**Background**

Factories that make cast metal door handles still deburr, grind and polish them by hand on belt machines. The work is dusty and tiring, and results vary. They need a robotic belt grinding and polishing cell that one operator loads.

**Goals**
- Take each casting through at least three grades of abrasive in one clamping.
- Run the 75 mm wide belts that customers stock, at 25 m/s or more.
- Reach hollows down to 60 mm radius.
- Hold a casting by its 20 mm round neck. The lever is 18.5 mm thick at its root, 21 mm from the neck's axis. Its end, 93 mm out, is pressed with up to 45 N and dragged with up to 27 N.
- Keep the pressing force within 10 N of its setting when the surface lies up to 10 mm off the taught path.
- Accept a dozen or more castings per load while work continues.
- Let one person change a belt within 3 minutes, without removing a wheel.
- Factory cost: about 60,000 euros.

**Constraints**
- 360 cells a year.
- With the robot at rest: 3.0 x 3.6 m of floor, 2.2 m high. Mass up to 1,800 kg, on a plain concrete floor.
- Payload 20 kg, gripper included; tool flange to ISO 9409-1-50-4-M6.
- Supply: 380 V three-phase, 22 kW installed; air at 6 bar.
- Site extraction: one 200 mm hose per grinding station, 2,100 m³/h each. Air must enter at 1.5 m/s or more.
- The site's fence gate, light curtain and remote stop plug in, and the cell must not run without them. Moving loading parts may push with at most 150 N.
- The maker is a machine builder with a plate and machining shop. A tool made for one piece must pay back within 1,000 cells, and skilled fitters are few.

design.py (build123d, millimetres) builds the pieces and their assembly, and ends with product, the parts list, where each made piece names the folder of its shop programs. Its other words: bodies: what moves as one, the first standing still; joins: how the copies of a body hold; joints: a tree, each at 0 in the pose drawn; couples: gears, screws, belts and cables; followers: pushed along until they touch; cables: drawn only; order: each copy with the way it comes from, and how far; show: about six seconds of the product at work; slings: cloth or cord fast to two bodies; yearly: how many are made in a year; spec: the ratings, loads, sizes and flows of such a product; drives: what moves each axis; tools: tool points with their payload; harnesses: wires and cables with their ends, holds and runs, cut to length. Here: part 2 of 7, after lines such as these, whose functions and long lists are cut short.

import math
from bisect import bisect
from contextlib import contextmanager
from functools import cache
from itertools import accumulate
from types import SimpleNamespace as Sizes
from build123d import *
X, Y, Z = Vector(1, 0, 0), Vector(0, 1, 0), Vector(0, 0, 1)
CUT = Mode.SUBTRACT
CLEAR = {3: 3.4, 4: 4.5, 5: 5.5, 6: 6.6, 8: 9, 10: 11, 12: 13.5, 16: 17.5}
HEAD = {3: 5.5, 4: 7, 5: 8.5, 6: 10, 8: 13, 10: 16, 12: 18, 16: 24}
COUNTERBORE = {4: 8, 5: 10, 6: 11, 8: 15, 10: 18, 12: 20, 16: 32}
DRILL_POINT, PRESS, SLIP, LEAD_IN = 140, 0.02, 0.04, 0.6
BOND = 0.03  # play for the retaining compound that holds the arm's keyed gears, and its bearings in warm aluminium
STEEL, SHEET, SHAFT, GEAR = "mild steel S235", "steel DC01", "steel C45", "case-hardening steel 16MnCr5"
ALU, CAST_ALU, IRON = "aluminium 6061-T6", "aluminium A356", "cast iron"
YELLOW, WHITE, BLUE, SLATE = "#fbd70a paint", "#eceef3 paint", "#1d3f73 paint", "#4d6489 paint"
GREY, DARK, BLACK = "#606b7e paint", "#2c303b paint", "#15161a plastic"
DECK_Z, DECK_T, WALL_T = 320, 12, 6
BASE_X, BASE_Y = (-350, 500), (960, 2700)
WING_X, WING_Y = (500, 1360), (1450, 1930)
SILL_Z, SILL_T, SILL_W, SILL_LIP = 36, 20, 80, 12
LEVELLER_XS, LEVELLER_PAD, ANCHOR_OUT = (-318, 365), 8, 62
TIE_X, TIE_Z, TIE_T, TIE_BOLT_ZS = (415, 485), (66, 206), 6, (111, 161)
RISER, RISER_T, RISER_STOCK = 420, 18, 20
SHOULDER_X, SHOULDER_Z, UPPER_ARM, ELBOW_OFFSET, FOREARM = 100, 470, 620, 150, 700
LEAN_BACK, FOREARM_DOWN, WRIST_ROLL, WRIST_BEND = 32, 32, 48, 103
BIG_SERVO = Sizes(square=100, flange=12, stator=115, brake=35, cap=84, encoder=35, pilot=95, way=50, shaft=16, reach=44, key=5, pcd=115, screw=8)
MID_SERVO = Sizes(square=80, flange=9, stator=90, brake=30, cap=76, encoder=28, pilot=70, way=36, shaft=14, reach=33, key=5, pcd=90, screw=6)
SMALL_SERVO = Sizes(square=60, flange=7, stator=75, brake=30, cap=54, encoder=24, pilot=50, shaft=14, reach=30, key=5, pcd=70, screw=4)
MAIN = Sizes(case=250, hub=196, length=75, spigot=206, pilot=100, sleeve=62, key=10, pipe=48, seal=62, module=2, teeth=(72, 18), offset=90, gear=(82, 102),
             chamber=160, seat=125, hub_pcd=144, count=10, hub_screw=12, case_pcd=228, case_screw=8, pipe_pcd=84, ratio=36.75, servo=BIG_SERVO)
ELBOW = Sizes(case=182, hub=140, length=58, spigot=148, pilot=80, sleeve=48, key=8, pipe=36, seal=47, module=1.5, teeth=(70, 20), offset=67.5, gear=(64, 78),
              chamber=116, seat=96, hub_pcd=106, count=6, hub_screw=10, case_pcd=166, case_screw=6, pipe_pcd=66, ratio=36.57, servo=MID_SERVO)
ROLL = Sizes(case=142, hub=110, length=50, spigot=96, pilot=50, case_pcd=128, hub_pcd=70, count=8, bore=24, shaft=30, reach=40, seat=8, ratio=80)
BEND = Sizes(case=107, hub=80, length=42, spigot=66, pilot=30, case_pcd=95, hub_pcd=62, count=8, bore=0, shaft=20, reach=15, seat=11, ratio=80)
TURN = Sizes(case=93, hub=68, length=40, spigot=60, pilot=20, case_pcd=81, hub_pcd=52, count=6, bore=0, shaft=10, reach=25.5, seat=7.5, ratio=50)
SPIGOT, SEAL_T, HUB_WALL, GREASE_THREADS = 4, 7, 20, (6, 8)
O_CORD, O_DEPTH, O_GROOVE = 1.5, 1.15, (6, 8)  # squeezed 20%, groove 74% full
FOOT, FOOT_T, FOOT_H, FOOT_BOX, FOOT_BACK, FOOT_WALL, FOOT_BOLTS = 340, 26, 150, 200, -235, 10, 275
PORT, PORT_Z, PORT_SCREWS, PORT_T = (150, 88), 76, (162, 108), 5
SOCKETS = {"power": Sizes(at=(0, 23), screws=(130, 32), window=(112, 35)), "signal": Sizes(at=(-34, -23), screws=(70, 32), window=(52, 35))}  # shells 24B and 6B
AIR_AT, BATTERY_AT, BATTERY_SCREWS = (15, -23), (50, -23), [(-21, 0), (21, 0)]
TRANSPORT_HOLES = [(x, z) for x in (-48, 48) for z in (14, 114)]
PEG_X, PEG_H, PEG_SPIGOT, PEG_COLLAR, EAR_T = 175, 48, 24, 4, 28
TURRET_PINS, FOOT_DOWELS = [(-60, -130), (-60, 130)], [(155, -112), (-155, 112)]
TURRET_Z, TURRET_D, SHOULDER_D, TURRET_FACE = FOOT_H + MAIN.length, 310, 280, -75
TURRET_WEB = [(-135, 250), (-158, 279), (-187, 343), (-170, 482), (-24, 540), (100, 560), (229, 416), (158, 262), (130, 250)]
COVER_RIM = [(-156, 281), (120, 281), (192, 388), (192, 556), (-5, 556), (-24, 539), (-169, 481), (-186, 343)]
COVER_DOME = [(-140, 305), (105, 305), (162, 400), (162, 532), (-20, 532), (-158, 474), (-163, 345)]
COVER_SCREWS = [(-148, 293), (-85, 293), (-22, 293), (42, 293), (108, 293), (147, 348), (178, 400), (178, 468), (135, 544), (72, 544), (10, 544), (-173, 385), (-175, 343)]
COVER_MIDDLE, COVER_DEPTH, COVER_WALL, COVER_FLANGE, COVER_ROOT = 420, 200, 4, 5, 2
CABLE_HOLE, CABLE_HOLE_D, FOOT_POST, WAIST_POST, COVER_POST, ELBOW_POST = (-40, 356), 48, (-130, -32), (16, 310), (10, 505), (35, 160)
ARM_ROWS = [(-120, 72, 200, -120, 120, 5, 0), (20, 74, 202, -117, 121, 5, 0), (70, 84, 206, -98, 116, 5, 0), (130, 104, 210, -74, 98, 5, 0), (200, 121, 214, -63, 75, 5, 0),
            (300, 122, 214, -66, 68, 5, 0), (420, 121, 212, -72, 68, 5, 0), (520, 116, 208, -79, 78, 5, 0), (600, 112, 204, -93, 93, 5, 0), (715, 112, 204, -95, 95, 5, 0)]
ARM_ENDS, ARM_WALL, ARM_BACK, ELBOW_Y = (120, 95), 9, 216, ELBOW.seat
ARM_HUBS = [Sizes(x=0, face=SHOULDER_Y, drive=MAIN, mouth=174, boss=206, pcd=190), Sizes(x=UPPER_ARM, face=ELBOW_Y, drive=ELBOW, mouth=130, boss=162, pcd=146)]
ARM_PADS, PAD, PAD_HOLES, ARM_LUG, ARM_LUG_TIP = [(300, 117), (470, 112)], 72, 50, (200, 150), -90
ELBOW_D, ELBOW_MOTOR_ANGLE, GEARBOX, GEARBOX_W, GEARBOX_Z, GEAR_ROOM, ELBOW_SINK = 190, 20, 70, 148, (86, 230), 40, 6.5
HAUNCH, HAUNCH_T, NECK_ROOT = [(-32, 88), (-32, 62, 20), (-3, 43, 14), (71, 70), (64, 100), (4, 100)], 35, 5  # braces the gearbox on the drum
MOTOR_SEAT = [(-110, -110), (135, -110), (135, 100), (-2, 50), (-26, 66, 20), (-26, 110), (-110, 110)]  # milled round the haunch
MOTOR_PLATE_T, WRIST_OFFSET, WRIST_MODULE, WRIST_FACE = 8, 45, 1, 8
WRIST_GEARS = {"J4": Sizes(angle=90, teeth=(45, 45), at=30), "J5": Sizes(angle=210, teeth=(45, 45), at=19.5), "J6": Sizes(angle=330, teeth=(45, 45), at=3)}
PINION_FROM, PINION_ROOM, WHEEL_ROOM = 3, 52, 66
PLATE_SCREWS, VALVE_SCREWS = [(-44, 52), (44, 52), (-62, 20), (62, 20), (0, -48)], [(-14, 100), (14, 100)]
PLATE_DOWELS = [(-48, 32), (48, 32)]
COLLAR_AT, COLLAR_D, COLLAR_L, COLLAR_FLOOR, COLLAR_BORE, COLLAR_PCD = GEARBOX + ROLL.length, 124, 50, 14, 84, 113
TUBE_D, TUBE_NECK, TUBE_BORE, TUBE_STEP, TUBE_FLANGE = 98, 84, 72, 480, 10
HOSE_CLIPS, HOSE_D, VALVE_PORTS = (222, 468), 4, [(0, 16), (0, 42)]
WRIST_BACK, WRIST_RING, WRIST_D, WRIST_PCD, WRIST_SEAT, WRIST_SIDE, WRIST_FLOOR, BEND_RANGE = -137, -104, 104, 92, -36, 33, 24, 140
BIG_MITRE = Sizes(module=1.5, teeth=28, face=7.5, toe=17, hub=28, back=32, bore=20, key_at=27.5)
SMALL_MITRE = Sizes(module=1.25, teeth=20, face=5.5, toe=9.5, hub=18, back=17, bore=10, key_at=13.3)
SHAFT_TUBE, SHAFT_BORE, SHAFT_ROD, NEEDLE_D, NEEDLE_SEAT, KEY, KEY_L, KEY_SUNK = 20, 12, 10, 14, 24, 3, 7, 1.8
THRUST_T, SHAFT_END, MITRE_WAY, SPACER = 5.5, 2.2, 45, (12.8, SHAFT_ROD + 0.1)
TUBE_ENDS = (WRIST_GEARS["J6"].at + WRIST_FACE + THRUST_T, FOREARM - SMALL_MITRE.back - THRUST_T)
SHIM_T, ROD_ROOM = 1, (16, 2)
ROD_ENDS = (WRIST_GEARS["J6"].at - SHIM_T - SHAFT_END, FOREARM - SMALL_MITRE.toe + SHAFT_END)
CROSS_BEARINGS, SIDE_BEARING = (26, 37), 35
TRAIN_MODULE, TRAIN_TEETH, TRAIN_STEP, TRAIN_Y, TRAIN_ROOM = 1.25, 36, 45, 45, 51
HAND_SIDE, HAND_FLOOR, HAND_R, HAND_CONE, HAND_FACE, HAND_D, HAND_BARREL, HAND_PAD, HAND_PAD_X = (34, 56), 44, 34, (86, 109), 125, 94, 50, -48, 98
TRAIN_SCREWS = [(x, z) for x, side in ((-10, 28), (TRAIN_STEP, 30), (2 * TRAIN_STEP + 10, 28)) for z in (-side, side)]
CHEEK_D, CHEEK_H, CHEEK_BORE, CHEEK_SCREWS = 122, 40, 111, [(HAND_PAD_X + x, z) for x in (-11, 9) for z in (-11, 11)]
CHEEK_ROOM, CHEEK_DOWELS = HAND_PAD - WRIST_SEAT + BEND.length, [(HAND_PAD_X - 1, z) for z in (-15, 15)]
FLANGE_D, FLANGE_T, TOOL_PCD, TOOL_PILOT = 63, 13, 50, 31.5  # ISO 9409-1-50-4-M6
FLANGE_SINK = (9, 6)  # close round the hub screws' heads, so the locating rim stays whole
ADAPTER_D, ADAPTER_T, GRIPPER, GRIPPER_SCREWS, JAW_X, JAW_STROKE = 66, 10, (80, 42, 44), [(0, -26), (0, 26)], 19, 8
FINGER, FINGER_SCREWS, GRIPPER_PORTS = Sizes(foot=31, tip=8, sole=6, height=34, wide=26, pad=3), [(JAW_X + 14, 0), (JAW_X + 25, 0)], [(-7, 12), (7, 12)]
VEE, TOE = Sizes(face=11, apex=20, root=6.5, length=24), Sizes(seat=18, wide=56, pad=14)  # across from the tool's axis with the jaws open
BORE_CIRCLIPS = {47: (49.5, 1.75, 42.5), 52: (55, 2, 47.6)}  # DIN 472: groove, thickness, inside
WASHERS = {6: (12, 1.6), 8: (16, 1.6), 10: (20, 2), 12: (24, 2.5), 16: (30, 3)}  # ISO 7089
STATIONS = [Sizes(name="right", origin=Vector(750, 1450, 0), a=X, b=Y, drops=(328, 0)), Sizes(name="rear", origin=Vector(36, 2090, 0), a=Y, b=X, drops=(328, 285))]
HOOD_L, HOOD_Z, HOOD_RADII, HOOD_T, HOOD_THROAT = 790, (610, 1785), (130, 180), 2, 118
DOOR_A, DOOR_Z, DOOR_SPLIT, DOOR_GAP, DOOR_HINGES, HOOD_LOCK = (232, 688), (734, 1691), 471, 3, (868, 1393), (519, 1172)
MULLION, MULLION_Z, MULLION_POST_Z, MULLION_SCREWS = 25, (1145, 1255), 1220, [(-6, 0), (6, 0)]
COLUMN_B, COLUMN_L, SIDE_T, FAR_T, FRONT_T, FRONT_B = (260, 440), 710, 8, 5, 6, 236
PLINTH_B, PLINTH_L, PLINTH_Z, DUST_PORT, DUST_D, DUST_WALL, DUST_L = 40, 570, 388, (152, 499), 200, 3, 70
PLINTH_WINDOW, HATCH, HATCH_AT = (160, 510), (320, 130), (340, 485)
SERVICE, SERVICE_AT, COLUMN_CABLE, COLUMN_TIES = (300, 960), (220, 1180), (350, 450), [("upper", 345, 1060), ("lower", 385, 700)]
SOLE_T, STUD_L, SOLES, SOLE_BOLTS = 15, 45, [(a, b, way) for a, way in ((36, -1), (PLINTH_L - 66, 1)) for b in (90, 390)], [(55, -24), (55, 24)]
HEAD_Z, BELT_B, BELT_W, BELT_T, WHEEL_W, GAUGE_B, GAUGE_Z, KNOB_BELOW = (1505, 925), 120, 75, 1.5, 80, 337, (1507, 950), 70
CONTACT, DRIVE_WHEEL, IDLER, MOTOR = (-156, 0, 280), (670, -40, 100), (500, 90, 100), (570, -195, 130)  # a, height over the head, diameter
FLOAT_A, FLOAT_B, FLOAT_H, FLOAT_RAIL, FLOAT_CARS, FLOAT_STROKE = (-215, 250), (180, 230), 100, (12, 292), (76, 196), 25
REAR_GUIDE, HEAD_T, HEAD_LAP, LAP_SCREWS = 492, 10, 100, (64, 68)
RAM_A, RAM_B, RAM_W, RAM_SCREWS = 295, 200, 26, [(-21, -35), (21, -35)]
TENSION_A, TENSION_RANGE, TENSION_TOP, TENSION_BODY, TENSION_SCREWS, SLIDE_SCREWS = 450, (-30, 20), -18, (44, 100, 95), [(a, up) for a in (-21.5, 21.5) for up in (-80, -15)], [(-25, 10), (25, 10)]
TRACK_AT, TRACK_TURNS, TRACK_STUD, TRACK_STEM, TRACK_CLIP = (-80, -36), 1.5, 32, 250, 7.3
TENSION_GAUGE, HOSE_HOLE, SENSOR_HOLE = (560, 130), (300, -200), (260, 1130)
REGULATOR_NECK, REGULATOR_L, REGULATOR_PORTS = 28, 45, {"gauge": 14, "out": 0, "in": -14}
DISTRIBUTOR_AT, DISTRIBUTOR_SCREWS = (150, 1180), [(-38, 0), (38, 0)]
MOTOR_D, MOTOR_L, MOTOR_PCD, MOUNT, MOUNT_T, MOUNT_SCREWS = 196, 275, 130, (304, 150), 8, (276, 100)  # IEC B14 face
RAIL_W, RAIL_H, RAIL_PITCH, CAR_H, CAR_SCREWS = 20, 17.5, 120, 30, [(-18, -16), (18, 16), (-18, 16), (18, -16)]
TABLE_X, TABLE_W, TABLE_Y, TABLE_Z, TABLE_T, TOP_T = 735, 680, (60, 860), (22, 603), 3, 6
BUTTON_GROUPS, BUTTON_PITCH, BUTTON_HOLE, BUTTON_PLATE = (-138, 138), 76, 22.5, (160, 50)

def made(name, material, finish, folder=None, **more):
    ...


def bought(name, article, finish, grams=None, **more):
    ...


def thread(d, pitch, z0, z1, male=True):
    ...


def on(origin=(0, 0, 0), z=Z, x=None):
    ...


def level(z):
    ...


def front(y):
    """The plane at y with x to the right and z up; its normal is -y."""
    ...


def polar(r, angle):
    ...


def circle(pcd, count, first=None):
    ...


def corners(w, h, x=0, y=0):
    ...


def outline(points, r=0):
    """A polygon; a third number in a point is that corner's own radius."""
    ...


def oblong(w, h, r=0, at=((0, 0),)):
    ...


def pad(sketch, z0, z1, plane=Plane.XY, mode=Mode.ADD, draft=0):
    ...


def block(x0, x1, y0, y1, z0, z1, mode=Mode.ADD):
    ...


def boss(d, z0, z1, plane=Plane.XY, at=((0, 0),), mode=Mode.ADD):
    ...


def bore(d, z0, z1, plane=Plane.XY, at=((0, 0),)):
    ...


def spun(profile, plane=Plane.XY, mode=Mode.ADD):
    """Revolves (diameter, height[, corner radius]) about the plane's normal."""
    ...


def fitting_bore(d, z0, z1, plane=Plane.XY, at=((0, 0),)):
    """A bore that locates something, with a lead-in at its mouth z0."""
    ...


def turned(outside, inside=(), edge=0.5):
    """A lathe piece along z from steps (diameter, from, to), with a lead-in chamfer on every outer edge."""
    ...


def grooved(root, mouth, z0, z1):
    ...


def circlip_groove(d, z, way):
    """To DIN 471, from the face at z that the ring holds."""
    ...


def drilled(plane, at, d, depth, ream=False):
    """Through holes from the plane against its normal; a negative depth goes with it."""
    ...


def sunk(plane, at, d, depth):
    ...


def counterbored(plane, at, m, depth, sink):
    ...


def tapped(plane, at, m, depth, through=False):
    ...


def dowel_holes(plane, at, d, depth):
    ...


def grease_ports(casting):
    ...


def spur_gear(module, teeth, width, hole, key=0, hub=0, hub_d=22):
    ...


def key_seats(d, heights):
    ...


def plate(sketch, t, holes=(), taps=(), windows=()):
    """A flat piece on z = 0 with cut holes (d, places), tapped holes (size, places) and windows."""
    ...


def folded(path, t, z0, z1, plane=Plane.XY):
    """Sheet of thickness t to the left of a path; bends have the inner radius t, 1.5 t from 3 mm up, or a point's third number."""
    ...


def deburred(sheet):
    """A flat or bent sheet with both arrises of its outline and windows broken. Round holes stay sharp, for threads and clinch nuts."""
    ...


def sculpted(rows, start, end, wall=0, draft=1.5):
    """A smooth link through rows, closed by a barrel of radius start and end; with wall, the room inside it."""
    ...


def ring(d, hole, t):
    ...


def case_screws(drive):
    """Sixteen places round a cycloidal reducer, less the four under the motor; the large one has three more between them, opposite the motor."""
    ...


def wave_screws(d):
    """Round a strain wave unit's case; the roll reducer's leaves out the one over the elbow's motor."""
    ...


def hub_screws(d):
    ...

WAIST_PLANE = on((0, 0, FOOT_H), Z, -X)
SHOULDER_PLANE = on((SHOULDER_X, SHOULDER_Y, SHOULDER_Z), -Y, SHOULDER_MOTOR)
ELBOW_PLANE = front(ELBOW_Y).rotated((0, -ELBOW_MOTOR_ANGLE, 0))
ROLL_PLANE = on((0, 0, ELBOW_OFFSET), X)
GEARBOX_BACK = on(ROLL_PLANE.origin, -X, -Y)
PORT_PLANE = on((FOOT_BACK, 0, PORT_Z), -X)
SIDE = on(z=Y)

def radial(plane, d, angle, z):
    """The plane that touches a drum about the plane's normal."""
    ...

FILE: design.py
def foot_room():
    with BuildPart() as p:
        inner = FOOT_BOX - 2 * FOOT_WALL
        pad(oblong(FOOT / 2 - FOOT_BACK - 30, inner, 12, [((FOOT / 2 + FOOT_BACK) / 2 + 1, 0)]), -5, FOOT_H - HUB_WALL - 2, draft=1.5)
        pad(oblong(inner, FOOT - 30, 12), -5, FOOT_H - HUB_WALL - 2, draft=1.5)
        pad(oblong(*PORT, 12), -30, 12, PORT_PLANE)
        boss(MAIN.pilot - 10, 100, FOOT_H + 5)
    return p.part


def foot_blank(stock=0):
    with BuildPart() as p:
        pad(oblong(FOOT, FOOT, 16), -5, FOOT_T + 2, draft=1.5)
        pad(oblong(FOOT / 2 - FOOT_BACK + 3, FOOT_BOX, 10, [((FOOT / 2 + FOOT_BACK - 7) / 2, 0)]), -5, FOOT_H - 6, draft=1.5)
        pad(oblong(FOOT_BOX, FOOT - 8, 10), -5, FOOT_H - 6, draft=1.5)
        pad(oblong(236, 236, 14), -5, FOOT_H - 6, draft=1.5)
        fillet(p.faces().sort_by(Axis.Z)[-1].edges(), 5)
        pad(oblong(14, 30, 5, corners(176, FOOT - 32)), 0, FOOT_H - 22, draft=1.5)
        pad(oblong(40, 26, 5, [(0, -146), (0, 146)]), FOOT_H - 8, FOOT_H - 1, draft=3)
        spun([(0, FOOT_H - 8), (MAIN.hub + 4, FOOT_H - 8), (MAIN.hub - 4, FOOT_H + 4), (0, FOOT_H + 4)])
        spun([(0, FOOT_H - 8), (64, FOOT_H - 8), (56, FOOT_H + 4), (0, FOOT_H + 4)], on((-PEG_X, 0, 0)))
        block(FOOT_BACK - 3 * stock, FOOT, -FOOT, FOOT, -stock, FOOT_H + stock, Mode.INTERSECT)
    return p.part


@made("Arm foot", IRON, GREY)
def make_arm_foot():
    with BuildPart() as p:
        add(foot_blank())
        add(foot_room(), mode=CUT)
        fitting_bore(MAIN.pilot, FOOT_H, 100)
        drilled(WAIST_PLANE, hub_screws(MAIN), CLEAR[12], HUB_WALL + 2)
        sunk(WAIST_PLANE.offset(-HUB_WALL - 2), hub_screws(MAIN), 22, -2)
        drilled(WAIST_PLANE, [(PEG_X, 0)], PEG_SPIGOT, HUB_WALL + 2, ream=True)
        sunk(WAIST_PLANE.offset(-HUB_WALL - 2), [(PEG_X, 0)], 32, -2)
        drilled(level(FOOT_T + 2), FOOT_DOWELS, 10, FOOT_T + 2, ream=True)
        counterbored(level(FOOT_T + 2), corners(FOOT_BOLTS, FOOT_BOLTS), 16, FOOT_T + 2, 2)
        tapped(level(FOOT_H - 6), [FOOT_POST], 6, HUB_WALL - 4, through=True)
        tapped(PORT_PLANE, corners(*PORT_SCREWS), 5, 9)
        for side in (-1, 1):
            tapped(on((0, side * FOOT / 2, 0), Y * side, X * -side), TRANSPORT_HOLES, 8, 19, through=True)
    return p.part


def drive_housing(plane, d):
    """Pilot, gear chamber, seal seat and motor holes for a cycloidal drive."""
    fitting_bore(d.spigot, d.length, d.length + SPIGOT + 1, plane)
    bore(d.chamber, d.length, d.gear[1] + 3, plane)
    fitting_bore(d.seal, d.gear[1] + 3, d.gear[1] + 3 + SEAL_T, plane)
    bore(d.pipe + 2, d.length, d.seat + 4, plane)
    bore(d.servo.way, d.length, d.seat, plane, [(d.offset, 0)])
    fitting_bore(d.servo.pilot, d.seat, d.seat - SPIGOT, plane, [(d.offset, 0)])
    tapped(plane.offset(d.seat), [(d.offset + x, y) for x, y in circle(d.servo.pcd, 4)], d.servo.screw, 1.6 * d.servo.screw)


def stop_ear():
    return outline([(125, -50), (PEG_X + 22, -22, 16), (PEG_X + 22, 22, 16), (125, 50)])


def turret_blank(stock=0):
    with BuildPart() as p:
        seat = oblong(BIG_SERVO.square + 2, BIG_SERVO.square + 2, 10, [(MAIN.offset, 0)])
        spun([(0, TURRET_Z), (TURRET_D, TURRET_Z), (TURRET_D, TURRET_Z + 22, 5), (250, TURRET_Z + 42, 20), (0, TURRET_Z + 46)])
        pad(stop_ear(), TURRET_Z, TURRET_Z + EAR_T)
        pad(seat, MAIN.length + 5, MAIN.seat - 1, WAIST_PLANE)
        boss(BIG_SERVO.pilot + 11, MAIN.length + 5, MAIN.seat + stock, WAIST_PLANE, [(MAIN.offset, 0)])
        pad(outline(TURRET_WEB, 10), -17, -3, front(TURRET_FACE))
        pad(outline([(45, 262), (140, 250), (205, 385), (45, 385)], 8), -46, -4, front(TURRET_FACE))
        for x in (58, 118):
            pad(outline([(-35, 255), (75, 255), (75, 268), (-20, 338), (-35, 338)]), x - 6, x + 6, on(z=X))
        pad(outline(COVER_RIM, 10), -8, stock, front(TURRET_FACE))
        boss(SHOULDER_D, MAIN.length + 3, MAIN.seat + stock, SHOULDER_PLANE)
        boss(MAIN.case, MAIN.length - stock, MAIN.length + 3, SHOULDER_PLANE)
        pad(seat, MAIN.length + 20, MAIN.seat - 4, SHOULDER_PLANE)
    return p.part


@made("Turret", IRON, YELLOW)
def make_turret():
    with BuildPart() as p:
        add(turret_blank())
        drive_housing(WAIST_PLANE, MAIN)
        drive_housing(SHOULDER_PLANE, MAIN)
        tapped(WAIST_PLANE.offset(MAIN.length), circle(MAIN.case_pcd, 8), 10, -20)
        drilled(level(TURRET_Z), [(PEG_X, 0)], PEG_SPIGOT, -EAR_T, ream=True)
        drilled(level(TURRET_Z), TURRET_PINS, 6, -34)  # for the mastering fixture
        counterbored(SHOULDER_PLANE.offset(MAIN.seat), case_screws(MAIN), 8, MAIN.seat - MAIN.length, 8.5)
        tapped(front(TURRET_FACE), [*COVER_SCREWS, COVER_POST], 6, 11.5)
        tapped(front(TURRET_FACE), [WAIST_POST], 6, 17, through=True)
        bore(CABLE_HOLE_D, -20, 0, front(TURRET_FACE), [CABLE_HOLE])
        grease_ports("Turret")
    return p.part


def cover_dome(inset):
    """The faceted dome over the shoulder motor, from z = 0 up."""
    facets = [((-10, 0), (-0.57, 0, 0.82)), ((123, 0), (0.8, 0, 0.6)), ((0, 336), (0, -0.82, 0.57)), ((110, 372), (0.8, -0.33, 0.5))]
    with BuildPart() as p:
        block(-200, 200, 250, 600, -5, COVER_DEPTH - inset)
        walls = [(Vector(*a, 0), ((Vector(*b, 0) - Vector(*a, 0)).cross(Z).normalized() + Z * 0.035)) for a, b in zip(COVER_DOME, COVER_DOME[1:] + COVER_DOME[:1])]
        for at, out in walls + [(Vector(*at, COVER_DEPTH), Vector(out)) for at, out in facets]:
            split(bisect_by=Plane(origin=at - out.normalized() * inset, z_dir=out), keep=Keep.BOTTOM)
        fillet([e for e in p.edges() if e.center().Z > 0], 8 - inset)
    return p.part


@made("Motor cover", "PC-ABS V0", YELLOW.replace("paint", "plastic"))
def make_motor_cover():
    centred = on((0, -COVER_MIDDLE, 0))
    with BuildPart() as p:
        pad(outline(COVER_RIM, 10), 0, COVER_FLANGE, centred, draft=2)
        add(centred * cover_dome(0))
        add(centred * cover_dome(COVER_WALL), mode=CUT)
        split(bisect_by=Plane.XY, keep=Keep.TOP)
        for side, radius in ((1, COVER_ROOT), (0, COVER_ROOT + COVER_WALL)):  # the wall runs round into the flange
            fillet(p.faces().filter_by(Plane.XY).sort_by(Axis.Z)[side].inner_wires()[0].edges(), radius)
        bore(CLEAR[6] + 0.6, 0, COVER_FLANGE, centred, COVER_SCREWS)
    return p.part


def arm_pad():
    return outline([(-PAD / 2 + 2, -PAD / 2, 6), (PAD / 2 - 2, -PAD / 2, 6), (PAD / 2, 0), (PAD / 2 - 2, PAD / 2, 6), (-PAD / 2 + 2, PAD / 2, 6), (-PAD / 2, 0)])


@cache
def upper_arm_blank():
    with BuildPart() as p:
        add(sculpted(ARM_ROWS, *ARM_ENDS))
        for hub in ARM_HUBS:
            boss(hub.boss, hub.face, ARM_BACK, on((hub.x, 0, 0), Y, polar_xz(40)))
        for x, y in ARM_PADS:
            pad(arm_pad(), 0, 12, on((x, y, 0), Y))
        pad(oblong(28, 24, 8, [ARM_LUG]), -50, ARM_LUG_TIP, draft=3)
        pad(oblong(110, 14, 6, [(ARM_LUG[0] - 50, ARM_LUG[1])]), -50, -80, draft=3)
    return p.part


def polar_xz(angle):
    return X.rotate(Axis.Y, angle)


@cache
def upper_arm_room():
    with BuildPart() as p:
        add(sculpted(ARM_ROWS, *ARM_ENDS, ARM_WALL))
        for hub in ARM_HUBS:
            plane, floor = on((hub.x, 0, 0), Y, polar_xz(40)), hub.face + HUB_WALL + 2
            spun([(0, hub.face - 8), (hub.drive.pilot - 10, hub.face - 8), (hub.drive.pilot - 10, floor), (hub.mouth, floor), (hub.mouth, ARM_BACK + 8), (0, ARM_BACK + 8)], plane)
    return p.part


def hub_post(hub):
    return math.copysign(hub.drive.hub_pcd / 2, UPPER_ARM / 2 - hub.x), 0


@made("Upper arm", CAST_ALU, YELLOW)
def make_upper_arm():
    with BuildPart() as p:
        add(upper_arm_blank())
        add(upper_arm_room(), mode=CUT)
        for hub in ARM_HUBS:
            d, plane = hub.drive, on((hub.x, hub.face, 0), -Y)
            fitting_bore(d.pilot, 0, -HUB_WALL - 3, plane)
            drilled(plane, hub_screws(d), CLEAR[d.hub_screw], HUB_WALL + 2)
            sunk(plane.offset(-HUB_WALL - 2), hub_screws(d), WASHERS[d.hub_screw][0] + 1, -2)
            tapped(plane, [hub_post(hub)], 6, HUB_WALL + 2, through=True)
            tapped(on((hub.x, ARM_BACK, 0), Y), circle(hub.pcd, 6), 5, 11)
        for x, y in ARM_PADS:
            tapped(on((x, y, 0), -Y), corners(PAD_HOLES, PAD_HOLES), 6, 8)
    return p.part


def gearbox_section():
    """Across the forearm's axis; top and bottom fall away from the parting."""
    low, high, half = GEARBOX_Z[0] - ELBOW_OFFSET, GEARBOX_Z[1] - ELBOW_OFFSET, GEARBOX_W / 2
    return outline([(0, low), (half, low + 4, 26), (half, high - 5, 52), (0, high), (-half, high - 5, 52), (-half, low + 4, 26)])


def pinion_places():
    return [polar(WRIST_OFFSET, g.angle) for g in WRIST_GEARS.values()]


def elbow_blank(stock=0):
    with BuildPart() as p:
        thick = ELBOW.seat - ELBOW.length
        spun([(0, -4), (ELBOW_D, -4), (ELBOW_D + 0.2, 0), (ELBOW_D - 3, thick + 4), (0, thick + 4)], SIDE)
        block(-ELBOW_D, ELBOW_D, -stock, thick + stock, -ELBOW_D, ELBOW_D, Mode.INTERSECT)
        seat = on(ELBOW_PLANE.from_local_coords((ELBOW.offset, 0, ELBOW.seat)), Y, ELBOW_PLANE.x_dir)
        pad(oblong(MID_SERVO.square + 4, MID_SERVO.square + 4, 10), 0, 22, seat, draft=2)
        pad(outline([(6, -40), (78, -40), (64, -100), (6, -100)], 4), 0, thick, SIDE, draft=2)
        pad(outline(HAUNCH, 4), 0, HAUNCH_T, front(0), draft=2)
        pad(gearbox_section(), -1, GEARBOX, ROLL_PLANE)
    return p.part


def plate_seat():
    return between((-90, 90), (GEARBOX_Z[0] - 1 - ELBOW_OFFSET, 94), 12)


def rounded_seat(sketch):
    """The room over a seat on z = 0, which runs into its walls with a radius."""
    with BuildPart() as p:
        pad(sketch, 0, ELBOW_D / 2)
        fillet(p.faces().sort_by(Axis.Z)[0].edges(), NECK_ROOT)
    return p.part


@made("Elbow housing", CAST_ALU, YELLOW)
def make_elbow_housing():
    with BuildPart() as p:
        add(elbow_blank())
        bore(ELBOW_D + 2, 0, ELBOW.length, ELBOW_PLANE)
        drive_housing(ELBOW_PLANE, ELBOW)
        add(front(0) * rounded_seat(outline(MOTOR_SEAT, 12)), mode=CUT)
        in_haunch, *in_drum = elbow_screws()
        counterbored(ELBOW_PLANE.offset(ELBOW.seat), in_drum, 6, ELBOW.seat - ELBOW.length, ELBOW_SINK)
        drilled(ELBOW_PLANE.offset(ELBOW.length), [in_haunch], CLEAR[6], ELBOW.length - ELBOW.seat + ELBOW_SINK)
        sunk(ELBOW_PLANE.offset(ELBOW.seat + HAUNCH_T), [in_haunch], COUNTERBORE[6], HAUNCH_T + ELBOW_SINK)
        bore(PINION_ROOM, 0, GEAR_ROOM, ROLL_PLANE, pinion_places())
        bore(WHEEL_ROOM, 0, GEARBOX, ROLL_PLANE)
        fitting_bore(ROLL.spigot, GEARBOX, GEARBOX - SPIGOT, ROLL_PLANE)
        add(GEARBOX_BACK * rounded_seat(plate_seat()), mode=CUT)
        tapped(ROLL_PLANE.offset(GEARBOX), wave_screws(ROLL), 5, 12)
        tapped(ROLL_PLANE, PLATE_SCREWS, 5, -14)
        tapped(front(-GEARBOX_W / 2), [ELBOW_POST], 6, 10)
        dowel_holes(ROLL_PLANE, PLATE_DOWELS, 5, -9)
        grease_ports("Elbow housing")
    return p.part


def elbow_screws():
    """Those of the reducer's holes that the gearbox leaves free."""
    return [s for s in case_screws(ELBOW) if ELBOW_PLANE.from_local_coords(s).Z + HEAD[6] / 2 < GEARBOX_Z[0]]


def wrist_screws():
    return [polar(WRIST_PCD / 2, side + angle) for side in (0, 180) for angle in (-30, 0, 30)]


def wrist_blank(stock=0):
    with BuildPart() as p:
        back, seat = WRIST_BACK - SPIGOT - stock, WRIST_SEAT - stock
        spun([(0, back), (WRIST_D, back), (WRIST_D, WRIST_RING, 1.5), (82, WRIST_RING), (61, WRIST_RING + 6, 8), (60, -40), (56, -20), (0, -20)], on(z=X, x=Z))
        for bend in (-BEND_RANGE, BEND_RANGE):  # the hand folds into these scallops
            spun([(0, HAND_CONE[0] - 6), (HAND_BARREL - 6, HAND_CONE[0] - 6), (HAND_D + 4, HAND_CONE[1] - 1, 6), (HAND_D + 4, 200), (0, 200)], on(z=X.rotate(Axis.Y, bend), x=Y), CUT)
        spun([(0, seat), (BEND.case + 1, seat), (BEND.case + 1, -20, 3), (82, -14, 6), (80, WRIST_SIDE, 9), (0, WRIST_SIDE)], SIDE)
        boss(34 + 2 * stock, WRIST_SIDE, SIDE_BEARING + 7 + stock, SIDE)
    return p.part


@made("Wrist housing", CAST_ALU, YELLOW)
def make_wrist_housing():
    with BuildPart() as p:
        add(wrist_blank())
        along = on(z=X)
        spun([(TUBE_BORE + 2 - SLIP, WRIST_BACK - SPIGOT), (WRIST_D + 2, WRIST_BACK - SPIGOT), (WRIST_D + 2, WRIST_BACK), (TUBE_BORE + 2 - SLIP, WRIST_BACK)], along, CUT)
        spun([(30, SIDE_BEARING), (40, SIDE_BEARING), (40, 50), (30, 50)], SIDE, CUT)
        bore(51, WRIST_BACK - SPIGOT, -BIG_MITRE.back - 20, along)
        fitting_bore(47 + BOND, -BIG_MITRE.back - 20, -BIG_MITRE.back, along)
        bore(BORE_CIRCLIPS[47][0], -BIG_MITRE.back - 15.85, -BIG_MITRE.back - 14, along)  # to DIN 472
        bore(MITRE_WAY, WRIST_BACK, -24, along)
        fitting_bore(BEND.spigot, WRIST_SEAT, WRIST_FLOOR, SIDE)
        cross_shaft_seat(0, SIDE_BEARING + 7)
        tapped(front(WRIST_SEAT), circle(BEND.case_pcd, BEND.count), 5, 11.5)
        drilled(along.offset(WRIST_BACK), wrist_screws(), CLEAR[5], WRIST_BACK - WRIST_RING)
        grease_ports("Wrist housing")
    return p.part


def cross_shaft_seat(x, mouth):
    bore(16, 20, 50, SIDE, [(x, 0)])
    fitting_bore(19 + BOND, mouth, CROSS_BEARINGS[0], SIDE, [(x, 0)])


def train_outline(width):
    return oblong(2 * TRAIN_STEP + width, width, width / 2, [(TRAIN_STEP, 0)])


def mitre_room(less=0):
    return between((less - 15, WRIST_FLOOR - less), (less - 15, 15 - less), 7 - less)


def hand_blank(stock=0):
    with BuildPart() as p:
        spun([(0, HAND_CONE[0]), (HAND_BARREL - 4, HAND_CONE[0]), (HAND_D, HAND_CONE[1], 4), (HAND_D, HAND_FACE + stock), (0, HAND_FACE + stock)], on(z=X, x=Z))
        spun([(0, -30), (HAND_BARREL, -30, 8), (HAND_BARREL, HAND_FLOOR), (0, HAND_FLOOR)], on((2 * TRAIN_STEP, 0, 0), Y))
        pad(train_outline(2 * HAND_R), HAND_SIDE[0], HAND_SIDE[1] + stock, SIDE)
        pad(oblong(42, 44, 6, [(HAND_PAD_X, 0)]), HAND_PAD - stock, -25, SIDE)
    return p.part


@made("Hand housing", CAST_ALU, YELLOW)
def make_hand_housing():
    with BuildPart() as p:
        add(hand_blank())
        pad(mitre_room(), 2 * TRAIN_STEP - 15, HAND_FACE, on(z=X), CUT)
        fitting_bore(TURN.spigot, HAND_FACE, HAND_FACE - SPIGOT, on(z=X))
        pad(train_outline(TRAIN_ROOM), HAND_FLOOR, HAND_SIDE[1], SIDE, CUT)
        fitting_bore(42 + BOND, HAND_SIDE[0], SIDE_BEARING + 7.5, SIDE)  # the ring finds its own depth as the cheek is screwed on
        bore(38, HAND_SIDE[0], HAND_FLOOR, SIDE)
        cross_shaft_seat(2 * TRAIN_STEP, HAND_FLOOR)
        drilled(SIDE.offset(HAND_FLOOR), [(TRAIN_STEP, 0)], SHAFT_ROD, HAND_FLOOR - HAND_SIDE[0], ream=True)
        tapped(SIDE.offset(HAND_SIDE[1]), TRAIN_SCREWS, 3, 8)
        tapped(on((HAND_FACE, 0, 0), X), circle(TURN.case_pcd, TURN.count), 5, 12)
        tapped(front(HAND_PAD), CHEEK_SCREWS, 6, 13)
        dowel_holes(front(HAND_PAD), CHEEK_DOWELS, 5, 9)
        grease_ports("Hand housing")
    return p.part


def cheek_blank(stock=0):
    with BuildPart() as p:
        pad(outline([(0, -36), (HAND_PAD_X + 23, -25), (HAND_PAD_X + 23, 25), (0, 36)], 16), -5, CHEEK_H - 2, draft=3)
        fillet(p.faces().sort_by(Axis.Z)[-1].edges(), 6)
        spun([(0, -5), (CHEEK_D + 1, -5), (CHEEK_D - 2, CHEEK_H, 7), (0, CHEEK_H)])
        spun([(0, CHEEK_H), (44, CHEEK_H), (38, CHEEK_H + 6, 3), (0, CHEEK_H + 6)])
        split(bisect_by=level(-stock), keep=Keep.TOP)
        spun([(0, -5), (CHEEK_BORE - 5, -5), (CHEEK_BORE - 8, CHEEK_ROOM - 3, 4), (0, CHEEK_ROOM - 3)], mode=CUT)
    return p.part


@made("Hand cheek", CAST_ALU, YELLOW)
def make_hand_cheek():
    with BuildPart() as p:
        add(cheek_blank())
        bore(CHEEK_BORE, 0, CHEEK_ROOM)
        fitting_bore(BEND.pilot, CHEEK_ROOM, CHEEK_ROOM + SPIGOT)
        dowel_holes(level(0), CHEEK_DOWELS, 5 + SLIP, -9)  # the dowels are tight in the housing and slide in here
        counterbored(level(CHEEK_H), hub_screws(BEND), 5, CHEEK_H - CHEEK_ROOM, 3)
        counterbored(level(CHEEK_H - 2), CHEEK_SCREWS, 6, CHEEK_H - 2, 8)
    return p.part


# ---------------------------------------------------------------- Arm: gears, shafts and covers

def centre_gear(d):
    return spur_gear(d.module, d.teeth[0], d.gear[1] - d.gear[0], d.sleeve, d.key)


def drive_pinion(d):
    return spur_gear(d.module, d.teeth[1], d.gear[1] - d.gear[0] + 2, d.servo.shaft, d.servo.key)


def cable_pipe(d):
    """Keeps the harness out of the grease bath."""
    with BuildPart() as p:
        turned([(d.pilot - 4, -SPIGOT - 4, -SPIGOT), (d.pipe, -SPIGOT, d.seat)], [(d.pipe - 6, -SPIGOT - 4, d.seat)], 1)
        grooved(d.pipe - 2 * O_DEPTH, d.pipe + 1, *O_GROOVE)
        drilled(level(-SPIGOT - 4), circle(d.pipe_pcd, 4), CLEAR[4], -4)
    return p.part


@made("Main centre gear", GEAR, "steel")
def make_main_centre_gear():
    return centre_gear(MAIN)


@made("Main pinion", GEAR, "steel")
def make_main_pinion():
    return drive_pinion(MAIN)


@made("Main pipe", SHAFT, "blackened steel")
def make_main_pipe():
    return cable_pipe(MAIN)


@made("Elbow centre gear", GEAR, "steel")
def make_elbow_centre_gear():
    return centre_gear(ELBOW)


@made("Elbow pinion", GEAR, "steel")
def make_elbow_pinion():
    return drive_pinion(ELBOW)


@made("Elbow pipe", SHAFT, "blackened steel")
def make_elbow_pipe():
    return cable_pipe(ELBOW)


MAIN.made = make_main_centre_gear, make_main_pinion, make_main_pipe
ELBOW.made = make_elbow_centre_gear, make_elbow_pinion, make_elbow_pipe


def wrist_pinion(axis):
    g = WRIST_GEARS[axis]
    return spur_gear(WRIST_MODULE, g.teeth[1], WRIST_FACE, SMALL_SERVO.shaft, SMALL_SERVO.key, g.at - PINION_FROM, 24)


@made("Roll pinion", GEAR, "steel")
def make_roll_pinion():
    return wrist_pinion("J4")


@made("Bend pinion", GEAR, "steel")
def make_bend_pinion():
    return wrist_pinion("J5")


@made("Flange pinion", GEAR, "steel")
def make_flange_pinion():
    return wrist_pinion("J6")


@made("Roll gear", GEAR, "steel")
def make_roll_gear():
    return spur_gear(WRIST_MODULE, WRIST_GEARS["J4"].teeth[0], WRIST_FACE, ROLL.shaft, KEY)


@made("Bend gear", GEAR, "steel")
def make_bend_gear():
    return spur_gear(WRIST_MODULE, WRIST_GEARS["J5"].teeth[0], WRIST_FACE, SHAFT_TUBE, KEY)


@made("Flange gear", GEAR, "steel")
def make_flange_gear():
    return spur_gear(WRIST_MODULE, WRIST_GEARS["J6"].teeth[0], WRIST_FACE, SHAFT_ROD, KEY)


@made("Train gear", GEAR, "steel")
def make_train_gear():
    return spur_gear(TRAIN_MODULE, TRAIN_TEETH, WRIST_FACE, SHAFT_ROD, KEY)


@made("Train idler", GEAR, "steel")
def make_train_idler():
    return spur_gear(TRAIN_MODULE, TRAIN_TEETH, WRIST_FACE, 19)


@made("Idler pin", SHAFT, "steel")
def make_idler_pin():
    with BuildPart() as p:
        turned([(SHAFT_ROD + PRESS, HAND_SIDE[0] + 1, HAND_FLOOR), (12.6, HAND_FLOOR, TRAIN_Y + 1.5), (SHAFT_ROD, TRAIN_Y + 1.5, TRAIN_Y + 7.5)], edge=0.3)
    return p.part


@made("Cross shaft", SHAFT, "steel")
def make_cross_shaft():
    top = TRAIN_Y + WRIST_FACE
    with BuildPart() as p:
        turned([(SHAFT_ROD, SMALL_MITRE.toe - SHAFT_END, CROSS_BEARINGS[0] + 5), (12.6, CROSS_BEARINGS[0] + 5, CROSS_BEARINGS[1]), (SHAFT_ROD, CROSS_BEARINGS[1], top + SHAFT_END)], edge=0.3)
        circlip_groove(SHAFT_ROD, SMALL_MITRE.toe, -1)
        circlip_groove(SHAFT_ROD, top, 1)
        key_seats(SHAFT_ROD, (SMALL_MITRE.key_at, TRAIN_Y + WRIST_FACE / 2))
    return p.part


def gear_spacer(length):
    """Faced to length: it sets its gear's place from the bearing."""
    with BuildPart() as p:
        turned([(SPACER[0], 0, length)], [(SPACER[1], 0, length)], 0.2)
    return p.part


@made("Mitre spacer", SHAFT, "steel")
def make_mitre_spacer():
    return gear_spacer(CROSS_BEARINGS[0] - SMALL_MITRE.back)


@made("Train spacer", SHAFT, "steel")
def make_train_spacer():
    with BuildPart() as p:
        add(gear_spacer(TRAIN_Y - CROSS_BEARINGS[1] - 5))
        add(ring(*SPACER, 1))  # the parted end is only deburred
    return p.part


@made("Bend shaft", "hardened shaft steel", "steel")
def make_bend_shaft():
    (rear, fore), gear = TUBE_ENDS, WRIST_GEARS["J5"].at
    with BuildPart() as p:
        turned([(SHAFT_TUBE, rear, fore)], [(NEEDLE_D, rear, rear + NEEDLE_SEAT), (SHAFT_BORE, rear + NEEDLE_SEAT, fore - NEEDLE_SEAT), (NEEDLE_D, fore - NEEDLE_SEAT, fore)], 0.4)
        circlip_groove(SHAFT_TUBE, gear, -1)
        circlip_groove(SHAFT_TUBE, gear + WRIST_FACE, 1)
        key_seats(SHAFT_TUBE, (gear + WRIST_FACE / 2, FOREARM - BIG_MITRE.key_at))
    return p.part


@made("Flange shaft", "hardened shaft steel", "steel")
def make_flange_shaft():
    gear = WRIST_GEARS["J6"].at
    with BuildPart() as p:
        turned([(SHAFT_ROD, *ROD_ENDS)], edge=0.4)
        circlip_groove(SHAFT_ROD, gear - SHIM_T, -1)
        circlip_groove(SHAFT_ROD, FOREARM - SMALL_MITRE.toe, 1)
        key_seats(SHAFT_ROD, (gear + WRIST_FACE / 2, FOREARM - SMALL_MITRE.key_at))
    return p.part


def wrist_motor_screws():
    return [(a + x, b + y) for a, b in pinion_places() for x, y in circle(SMALL_SERVO.pcd, 4)]


@made("Motor plate", ALU, GREY)
def make_motor_plate():
    half = GEARBOX_W / 2
    with BuildPart() as p:
        pad(outline([(-half, -57, 12), (half, -57, 12), (half, 50, 25), (26, 80, 8), (26, 116, 8), (-26, 116, 8), (-26, 80, 8), (-half, 50, 25)]), 0, MOTOR_PLATE_T)
        fitting_bore(SMALL_SERVO.pilot, 0, MOTOR_PLATE_T, at=pinion_places())
        bore(ROD_ROOM[0], MOTOR_PLATE_T - ROD_ROOM[1], MOTOR_PLATE_T)  # clears the flange shaft's end
        drilled(level(0), PLATE_SCREWS + VALVE_SCREWS, CLEAR[5], -MOTOR_PLATE_T)
        drilled(level(0), PLATE_DOWELS, 5 + SLIP, -MOTOR_PLATE_T, ream=True)  # the dowels are tight in the housing and slide in here
        tapped(level(0), wrist_motor_screws(), SMALL_SERVO.screw, -MOTOR_PLATE_T, through=True)
    return p.part


@made("Forearm collar", ALU, YELLOW)
def make_forearm_collar():
    with BuildPart() as p:
        turned([(COLLAR_D, 0, COLLAR_L)], [(ROLL.pilot, 0, SPIGOT), (28, SPIGOT, COLLAR_FLOOR - 7), (32 + BOND, COLLAR_FLOOR - 7, COLLAR_FLOOR), (COLLAR_BORE, COLLAR_FLOOR, COLLAR_L)])
        drilled(level(0), hub_screws(ROLL), CLEAR[5], -COLLAR_FLOOR)
        tapped(level(COLLAR_L), circle(COLLAR_PCD, 8), 5, 12)
    return p.part

@made("Forearm tube", ALU, YELLOW)
def make_forearm_tube():
    root, tip = COLLAR_AT + COLLAR_L, FOREARM + WRIST_BACK
    with BuildPart() as p:
        turned([(COLLAR_BORE - SLIP, root - SPIGOT, root), (COLLAR_D, root, root + TUBE_FLANGE), (TUBE_D, root + TUBE_FLANGE, TUBE_STEP), (TUBE_NECK, TUBE_STEP, tip - TUBE_FLANGE), (WRIST_D, tip - TUBE_FLANGE, tip)],
               [(TUBE_BORE, root - SPIGOT, tip - SPIGOT - 1), (TUBE_BORE + 2, tip - SPIGOT - 1, tip)])
        drilled(on((0, 0, root)), circle(COLLAR_PCD, 8), CLEAR[5], -TUBE_FLANGE)
        tapped(level(tip), wrist_screws(), 5, TUBE_FLANGE, through=True)
        for seat in clip_seats():
            tapped(seat, [(0, 0)], 4, 8)
    return p.part


def clip_seats():
    return [radial(Plane.XY, TUBE_D, 90 + WRIST_ROLL, z) for z in HOSE_CLIPS]


@bought("Hose clip", "screw-on saddle clip for two 4 mm hoses", BLACK, material="PA6")
def make_hose_clip():
    with BuildPart() as p:
        pad(oblong(12, 22, 3), 0, 8)
        bore(HOSE_D, -6, 6, on(z=X), [(-6, 4), (6, 4)])
        bore(CLEAR[4], 0, 8)
    return p.part


@made("Train cover", "aluminium 5052-H32", YELLOW)
def make_train_cover():
    """Bedded in flange sealant, it keeps the grease in and the grit out."""
    return plate(train_outline(2 * HAND_R), 2, [(CLEAR[3], TRAIN_SCREWS)])


def hub_cover(hub):
    with BuildPart() as p:
        boss(hub.boss - 2, 0, 3)
        bore(CLEAR[5], 0, 3, at=circle(hub.pcd, 6))
    return p.part


@made("Shoulder cover", "aluminium 5052-H32", YELLOW)
def make_shoulder_cover():
    return hub_cover(ARM_HUBS[0])


@made("Elbow cover", "aluminium 5052-H32", YELLOW)
def make_elbow_cover():
    return hub_cover(ARM_HUBS[1])


def stop_peg(d, wall):
    """The waist's hard stop. The pegs meet square on just beyond the controller's range: J1's peak gives 13.7 kN and 380 MPa, and in a crash they bend before the iron breaks."""
    with BuildPart() as p:
        turned([(PEG_SPIGOT - SLIP, 1 - wall, 0), (34, 0, PEG_COLLAR), (d, PEG_COLLAR, PEG_H)], edge=1)
        tapped(level(1 - wall), [(0, 0)], 12, -16)
    return p.part


@made("Foot peg", "alloy steel 42CrMo4", "black paint")
def make_foot_peg():
    return stop_peg(PEG_SPIGOT, HUB_WALL)


@made("Stop peg", "alloy steel 42CrMo4", YELLOW)
def make_stop_peg():
    return stop_peg(28, EAR_T)


@bought("Stop buffer", "polyurethane buffer sleeve 32 x 44 for a 24 mm pin, 90 Shore A", "black rubber", material="TPU")
def make_stop_buffer():
    return ring(32, PEG_SPIGOT - 0.7, PEG_H - PEG_COLLAR)


@made("Tool flange", SHAFT, "blackened steel")
def make_tool_flange():
    with BuildPart() as p:
        turned([(FLANGE_D, 0, FLANGE_T)], [(TURN.pilot, 0, FLANGE_T - 6), (TOOL_PILOT, FLANGE_T - 6, FLANGE_T)])
        drilled(level(FLANGE_T), hub_screws(TURN), CLEAR[5], FLANGE_T)
        sunk(level(FLANGE_T), hub_screws(TURN), *FLANGE_SINK)
        tapped(level(FLANGE_T), tool_screws(), 6, FLANGE_T, through=True)
        drilled(level(FLANGE_T), [polar(TOOL_PCD / 2, 0)], 6, FLANGE_T, ream=True)
    return p.part


def tool_screws():
    return circle(TOOL_PCD, 4)


@made("Gripper adapter", ALU, "#d8201a paint")
def make_gripper_adapter():
    with BuildPart() as p:
        turned([(TOOL_PILOT - SLIP, -SPIGOT, 0), (ADAPTER_D, 0, ADAPTER_T)])
        counterbored(level(ADAPTER_T), tool_screws(), 6, ADAPTER_T, 6.5)
        drilled(level(ADAPTER_T), [polar(TOOL_PCD / 2, 0)], 6.1, ADAPTER_T)
        tapped(level(ADAPTER_T), GRIPPER_SCREWS, 5, ADAPTER_T, through=True)
    return p.part


GRIPPER_ARTICLE = "pneumatic parallel gripper with wedge cylinder, double acting, size 80, 550 N at 6 bar, 8 mm a jaw"


@bought("Gripper body", GRIPPER_ARTICLE, "#d8201a paint", 420)
def make_gripper_body():
    w, d, h = GRIPPER
    with BuildPart() as p:
        pad(oblong(w, d, 4), 0, h)
        pad(oblong(16, 64, 4), 0, 7)
        boss(9, -w / 2 - 12, 0, on(z=X), GRIPPER_PORTS)
        block(-w / 2, w / 2, -7.05, 7.05, h - 9, h, CUT)
        bore(CLEAR[5], 0, 7, at=GRIPPER_SCREWS)
    return p.part


@bought("Gripper jaw", GRIPPER_ARTICLE, "steel", 35)
def make_gripper_jaw():
    with BuildPart() as p:
        block(JAW_STROKE + 1, JAW_X + FINGER.foot, -7, 7, GRIPPER[2] - 8.95, GRIPPER[2] + 1)
        tapped(level(GRIPPER[2] + 1), FINGER_SCREWS, 5, 10, through=True)
    return p.part


def toe_outline():
    return between((TOE.seat, JAW_X + FINGER.tip), (-TOE.wide / 2, TOE.wide / 2))


def finger_outline(sole=False):
    half = [(VEE.face, VEE.apex - VEE.face), (VEE.face, FINGER.wide / 2), (TOE.seat, TOE.wide / 2), (JAW_X + FINGER.tip, TOE.wide / 2), *[(JAW_X + FINGER.foot, FINGER.wide / 2, 2)] * sole]
    return outline([(VEE.apex, 0, VEE.root), *half, *[(x, -y, *r) for x, y, *r in half[::-1]]])


@made("Jaw pad", "rubber NBR", "black rubber")
def make_jaw_pad():
    """The pads flank the 18.5 mm root of the handle's lever, 21 mm from the neck, and hold 5.8 N m about it."""
    return plate(oblong(TOE.pad, FINGER.height - VEE.length, 2), FINGER.pad)


@made("Finger", SHAFT, "zinc steel")
def make_finger():
    """Its 90 degree vee seats a handle's 20 mm neck after 5.9 of the jaw's 8 mm. At 275 N it holds 6.6 N m across the neck by shape alone; 45 N of grinding and 27 of drag at the lever's end, 93 mm out, ask 4.9."""
    with BuildPart() as p:
        pad(finger_outline(sole=True), 0, FINGER.sole)
        pad(finger_outline(), FINGER.sole, VEE.length)
        pad(toe_outline(), VEE.length, FINGER.height)
        drilled(level(0), FINGER_SCREWS, CLEAR[5], -FINGER.sole)
    return p.part


@bought("Gripper valve", "5/2 double solenoid valve on its sub-base, 24 V 1 W, 4-pole M8 socket: coils on 2 and 4, common on 3", "#5a6478 plastic", 260)
def make_gripper_valve():
    with BuildPart() as p:
        pad(oblong(46, 26, 3), 0, 62)
        pad(oblong(22, 30, 3, [(0, -2)]), 62, 104)
        boss(11, 0, 24, on(z=-Y), VALVE_PORTS)
        tapped(level(0), [(x, 0) for x, _ in VALVE_SCREWS], 5, -10)
    return p.part


def connector_screws():
    return [c for s in SOCKETS.values() for c in corners(*s.screws, *s.at)] + shifted(BATTERY_AT, BATTERY_SCREWS)


@made("Connector plate", STEEL, GREY)
def make_connector_plate():
    return plate(oblong(PORT_SCREWS[0] + 16, PORT_SCREWS[1] + 16, 6), PORT_T, [(CLEAR[5], corners(*PORT_SCREWS))],
                 [(4, connector_screws()), (5, [AIR_AT])], [*[oblong(*s.window, 3, [s.at]) for s in SOCKETS.values()], oblong(26, 20, 3, [BATTERY_AT])])


def bulkhead_socket(s):
    with BuildPart() as p:
        pad(oblong(s.screws[0] + 10, s.screws[1] + 11, 4), 0, 4)
        pad(oblong(s.window[0] - 1, s.window[1] - 1, 3), -12, 22)
        bore(CLEAR[4], 0, 4, at=corners(*s.screws))
    return p.part


@bought("Power socket", "heavy-duty bulkhead connector 24B, 400 V, modules with 8 contacts of 40 A and 32 of 16 A", "zinc", 380)
def make_power_socket():
    return bulkhead_socket(SOCKETS["power"])


@bought("Signal socket", "heavy-duty bulkhead connector 6B, 24 contacts of 10 A", "zinc", 160)
def make_signal_socket():
    return bulkhead_socket(SOCKETS["signal"])


@bought("Battery box", "encoder battery box, 6 V lithium, fused, with screw lid and six outlets", BLACK, 110)
def make_battery_box():
    with BuildPart() as p:
        pad(oblong(52, 42, 4), 0, 4)
        pad(oblong(32, 42, 4), 4, 54)
        pad(oblong(25, 19, 3), -8, 0)
        bore(CLEAR[4], 0, 4, at=BATTERY_SCREWS)
    return p.part


# ---------------------------------------------------------------- Base

def span(ends):
    return ends[1] - ends[0]


def middle(ends):
    return (ends[0] + ends[1]) / 2


def between(xs, ys, r=0):
    return oblong(span(xs), span(ys), r, [(middle(xs), middle(ys))])


def sole_bolts(st):
    return [tuple(st.origin + st.a * (a + way * x) + st.b * (b + y))[:2] for a, b, way in SOLES for x, y in SOLE_BOLTS]


WALL_H = DECK_Z - DECK_T - SILL_Z - SILL_T


@made("Deck", STEEL, BLUE)
def make_deck():
    return deburred(plate(between(BASE_X, BASE_Y, 3), DECK_T, taps=[(12, sole_bolts(STATIONS[1]))]))


@made("Wing deck", STEEL, BLUE)
def make_wing_deck():
    return deburred(plate(between(WING_X, WING_Y, 3), DECK_T, taps=[(12, sole_bolts(STATIONS[0]))]))


def base_wall(length):
    return plate(between((0, length), (0, WALL_H)), WALL_T)


@made("Cross wall", STEEL, BLUE)
def make_cross_wall():
    return base_wall(span(BASE_X) - 2 * WALL_T)


@made("Long wall", STEEL, BLUE)
def make_long_wall():
    return deburred(base_wall(span(BASE_Y)))


@made("Wing wall", STEEL, BLUE)
def make_wing_wall():
    return deburred(base_wall(span(WING_X) - WALL_T))


@made("Wing end", STEEL, BLUE)
def make_wing_end():
    return deburred(base_wall(span(WING_Y)))


def sill(xs, feet):
    with BuildPart() as p:
        block(*xs, -SILL_W / 2, SILL_W / 2, 0, SILL_T)
        tapped(level(SILL_T), [(x, 0) for x in feet], 20, SILL_T, through=True)
    return p.part


@made("Sill", STEEL, BLUE)
def make_sill():
    return sill(BASE_X, LEVELLER_XS)


@made("Wing sill", STEEL, BLUE)
def make_wing_sill():
    return sill(WING_Y, (WING_Y[0] + 50, WING_Y[1] - 50))


@bought("Levelling foot", "bolt-down levelling foot M20, 70 mm swivel pad with anchor lug, 20 kN", BLUE, 650, material=STEEL, threads=thread(20, 2.5, 70, 20))
def make_levelling_foot():
    with BuildPart() as p:
        spun([(0, 0), (70, 0), (70, LEVELLER_PAD), (40, 12), (20, 12), (20, 70), (0, 70)])
        pad(outline(circle(34, 6)), 12, 20)
        pad(between((0, ANCHOR_OUT + 18), (-18, 18), 12), 0, LEVELLER_PAD)
        bore(CLEAR[12], 0, LEVELLER_PAD, at=[(ANCHOR_OUT, 0)])
    return p.part


@bought("Lock nut M20", "ISO4035 M20", "zinc steel")
def make_lock_nut():
    return plate(outline(circle(34.64, 6, 0)), 10, [(20, [(0, 0)])])


@bought("Floor anchor", "expansion anchor M12 for concrete, with socket head and washer, 20 kN in shear", "zinc steel", material=STEEL)
def make_floor_anchor():
    """It clamps a foot's lug to the floor."""
    top = LEVELLER_PAD + 14.5
    with BuildPart() as p:
        spun([(0, 0), (12, 0), (12, LEVELLER_PAD), (24, LEVELLER_PAD), (24, top - 12), (18, top - 12), (18, top, 1), (0, top)])
        pad(outline(circle(11.55, 6)), top - 6, top, mode=CUT)
    return p.part


def tie_bolts(x=0):
    return [(middle(TIE_X) - x, z) for z in TIE_BOLT_ZS]


@made("Table tie", STEEL, BLUE)
def make_table_tie():
    """It keeps the nests where the arm was taught them. Its slots let the table be levelled first."""
    with BuildPart() as p:
        folded([(BASE_Y[0], TIE_Z[1]), (TABLE_Y[1], TIE_Z[1]), (TABLE_Y[1], TIE_Z[0]), (BASE_Y[0], TIE_Z[0])], TIE_T, *TIE_X, on(z=X))
        pad(oblong(CLEAR[12], 24, CLEAR[12], tie_bolts()), -TIE_T, 0, front(TABLE_Y[1]), CUT)
    return p.part


def riser_outline():
    return oblong(RISER + 40, RISER, 10, [(-20, 0)])


@made("Riser plate", STEEL, BLUE)
def make_riser_plate():
    """Faced, tapped and reamed after welding: the arm's datum."""
    with BuildPart() as p:
        pad(riser_outline(), 0, RISER_T)
        tapped(level(RISER_T), corners(FOOT_BOLTS, FOOT_BOLTS), 16, RISER_T, through=True)
        drilled(level(RISER_T), FOOT_DOWELS, 10, RISER_T, ream=True)
    return deburred(p.part)


@bought("Bolt M12x30", "ISO4017 M12x30", "zinc steel")
def make_axle_bolt():
    with BuildPart() as p:
        boss(12, -30, 0)
        pad(outline(circle(20.78, 6, 0)), 0, 7.5)
    return p.part


@bought("Sole stud", "stud DIN 938 M12 x 45", "zinc steel", material=STEEL, threads=thread(12, 1.75, STUD_L, -DECK_T))
def make_sole_stud():
    with BuildPart() as p:
        turned([(12, -DECK_T, STUD_L)], edge=1)
    return p.part


# ---------------------------------------------------------------- Belt stations: column, hood and doors

def at_heads(places):
    return [(a, z + up) for z in HEAD_Z for a, up in places]


def rail_screws(ends):
    pitch = RAIL_PITCH if span(ends) > 2 * RAIL_PITCH else RAIL_PITCH / 2
    count = int((span(ends) - 20) // pitch)
    return [(middle(ends) + (k - count / 2) * pitch, 0) for k in range(count + 1)]


def column_outline(back):
    return outline([(FRONT_T, PLINTH_Z), (PLINTH_L - FRONT_T, PLINTH_Z), (PLINTH_L - FRONT_T, HOOD_Z[0]), *back, (FRONT_T, HOOD_Z[1])])


def hood_back(less=0):
    return [(HOOD_L, z, r - less) for z, r in zip(HOOD_Z, HOOD_RADII)]


def tension_screws():
    return shifted((TENSION_A, TENSION_TOP), TENSION_SCREWS)


def tension_gauge_places():
    return at_heads(shifted(TENSION_GAUGE, [(0, 0), (0, -KNOB_BELOW)]))


def air_panel_holes(places):
    return [(BUTTON_HOLE, places[::2]), (REGULATOR_NECK + 0.5, places[1::2])]


def on_guides(places):
    return places + shifted((REAR_GUIDE, 0), places)


def terminal_box_way(places):
    return oblong(92, 100, 6, [(a, z + 90) for a, z in places])


def float_slots():
    """Each head's motor and tracking knob pass through the column, with room to float."""
    motor, knob = shifted((FLOAT_STROKE / 2, 0), [MOTOR[:2], (IDLER[0] + TRACK_AT[0], IDLER[1] + TRACK_AT[1] + middle(TENSION_RANGE))])
    return [oblong(MOTOR_D + 14 + FLOAT_STROKE, MOTOR_D + 14, MOTOR_D, at_heads([motor])), oblong(FLOAT_STROKE + 16, span(TENSION_RANGE) + 16, 6, at_heads([knob]))]


def hood_posts():
    return shifted(SENSOR_HOLE, [(150, 0), (120, 130)])


def mullion_screws():
    return shifted((DOOR_SPLIT, MULLION_POST_Z), MULLION_SCREWS)


def grommet_holes():
    return [*at_heads([HOSE_HOLE]), SENSOR_HOLE]


@made("Column side", STEEL, BLUE)
def make_column_side():
    ram = [(RAM_A - a, up) for up, a in RAM_SCREWS]
    return deburred(plate(column_outline(hood_back()), SIDE_T, [(30, grommet_holes()), (CLEAR[6], mullion_screws())],
                          [(5, at_heads(on_guides(rail_screws(FLOAT_RAIL))) + shifted(DISTRIBUTOR_AT, DISTRIBUTOR_SCREWS)), (6, at_heads(ram) + hood_posts())],
                          [terminal_box_way(at_heads([MOTOR[:2]])), *float_slots()]))


def service_screws():
    return [(SERVICE_AT[0] + side * (SERVICE[0] / 2 + 12), SERVICE_AT[1] + k * SERVICE[1] / 2) for side in (-1, 1) for k in (-1, 0, 1)]


@made("Column far side", STEEL, BLUE)
def make_column_far_side():
    return deburred(plate(column_outline([(COLUMN_L, z, 8) for z in HOOD_Z]), FAR_T, [(34, [(DOOR_SPLIT, MULLION_POST_Z)]), *air_panel_holes(tension_gauge_places())],
                          [(5, service_screws())], [oblong(*SERVICE, 30, [SERVICE_AT]), *float_slots()]))


@made("Service cover", SHEET, BLUE)
def make_service_cover():
    return deburred(plate(oblong(SERVICE[0] + 48, SERVICE[1] + 48, 12, [SERVICE_AT]), HOOD_T, [(CLEAR[5], service_screws())]))


def gauge_places():
    return [(GAUGE_B, z - below) for z in GAUGE_Z for below in (0, KNOB_BELOW)]


@made("Column front", STEEL, BLUE)
def make_column_front():
    low, top = HOOD_Z
    edge = [(PLINTH_B, PLINTH_Z), (COLUMN_B[1], PLINTH_Z), (COLUMN_B[1], top), (0, top), (0, top - 16), (FRONT_B, top - 16, 4), (FRONT_B, low, 4), (PLINTH_B, low)]
    return deburred(plate(outline(edge), FRONT_T, air_panel_holes(gauge_places()), windows=[oblong(120, 95, 6, [PLINTH_WINDOW])]))


@made("Column back", STEEL, BLUE)
def make_column_back():
    with BuildPart() as p:
        folded([(PLINTH_L - FRONT_T, HOOD_Z[0]), (COLUMN_L, HOOD_Z[0]), (COLUMN_L, HOOD_Z[1]), (FRONT_T, HOOD_Z[1])], 3, 0, span(COLUMN_B) - SIDE_T - FAR_T)
    return deburred(p.part)


@made("Plinth floor", STEEL, BLUE)
def make_plinth_floor():
    return plate(between((0, PLINTH_L), (PLINTH_B, COLUMN_B[1])), SIDE_T)


def hatch_screws():
    return corners(HATCH[0] + 24, HATCH[1], *HATCH_AT)


@made("Plinth side", STEEL, BLUE)
def make_plinth_side():
    return plate(between((FRONT_T, PLINTH_L - FRONT_T), (PLINTH_Z, HOOD_Z[0])), FAR_T, taps=[(5, hatch_screws())], windows=[oblong(*HATCH, 12, [HATCH_AT])])


@made("Dust hatch", SHEET, BLUE)
def make_dust_hatch():
    """The coarse swarf that settles in the plinth is raked out here."""
    return deburred(plate(oblong(HATCH[0] + 48, HATCH[1] + 40, 10, [HATCH_AT]), HOOD_T, [(CLEAR[5], hatch_screws())]))
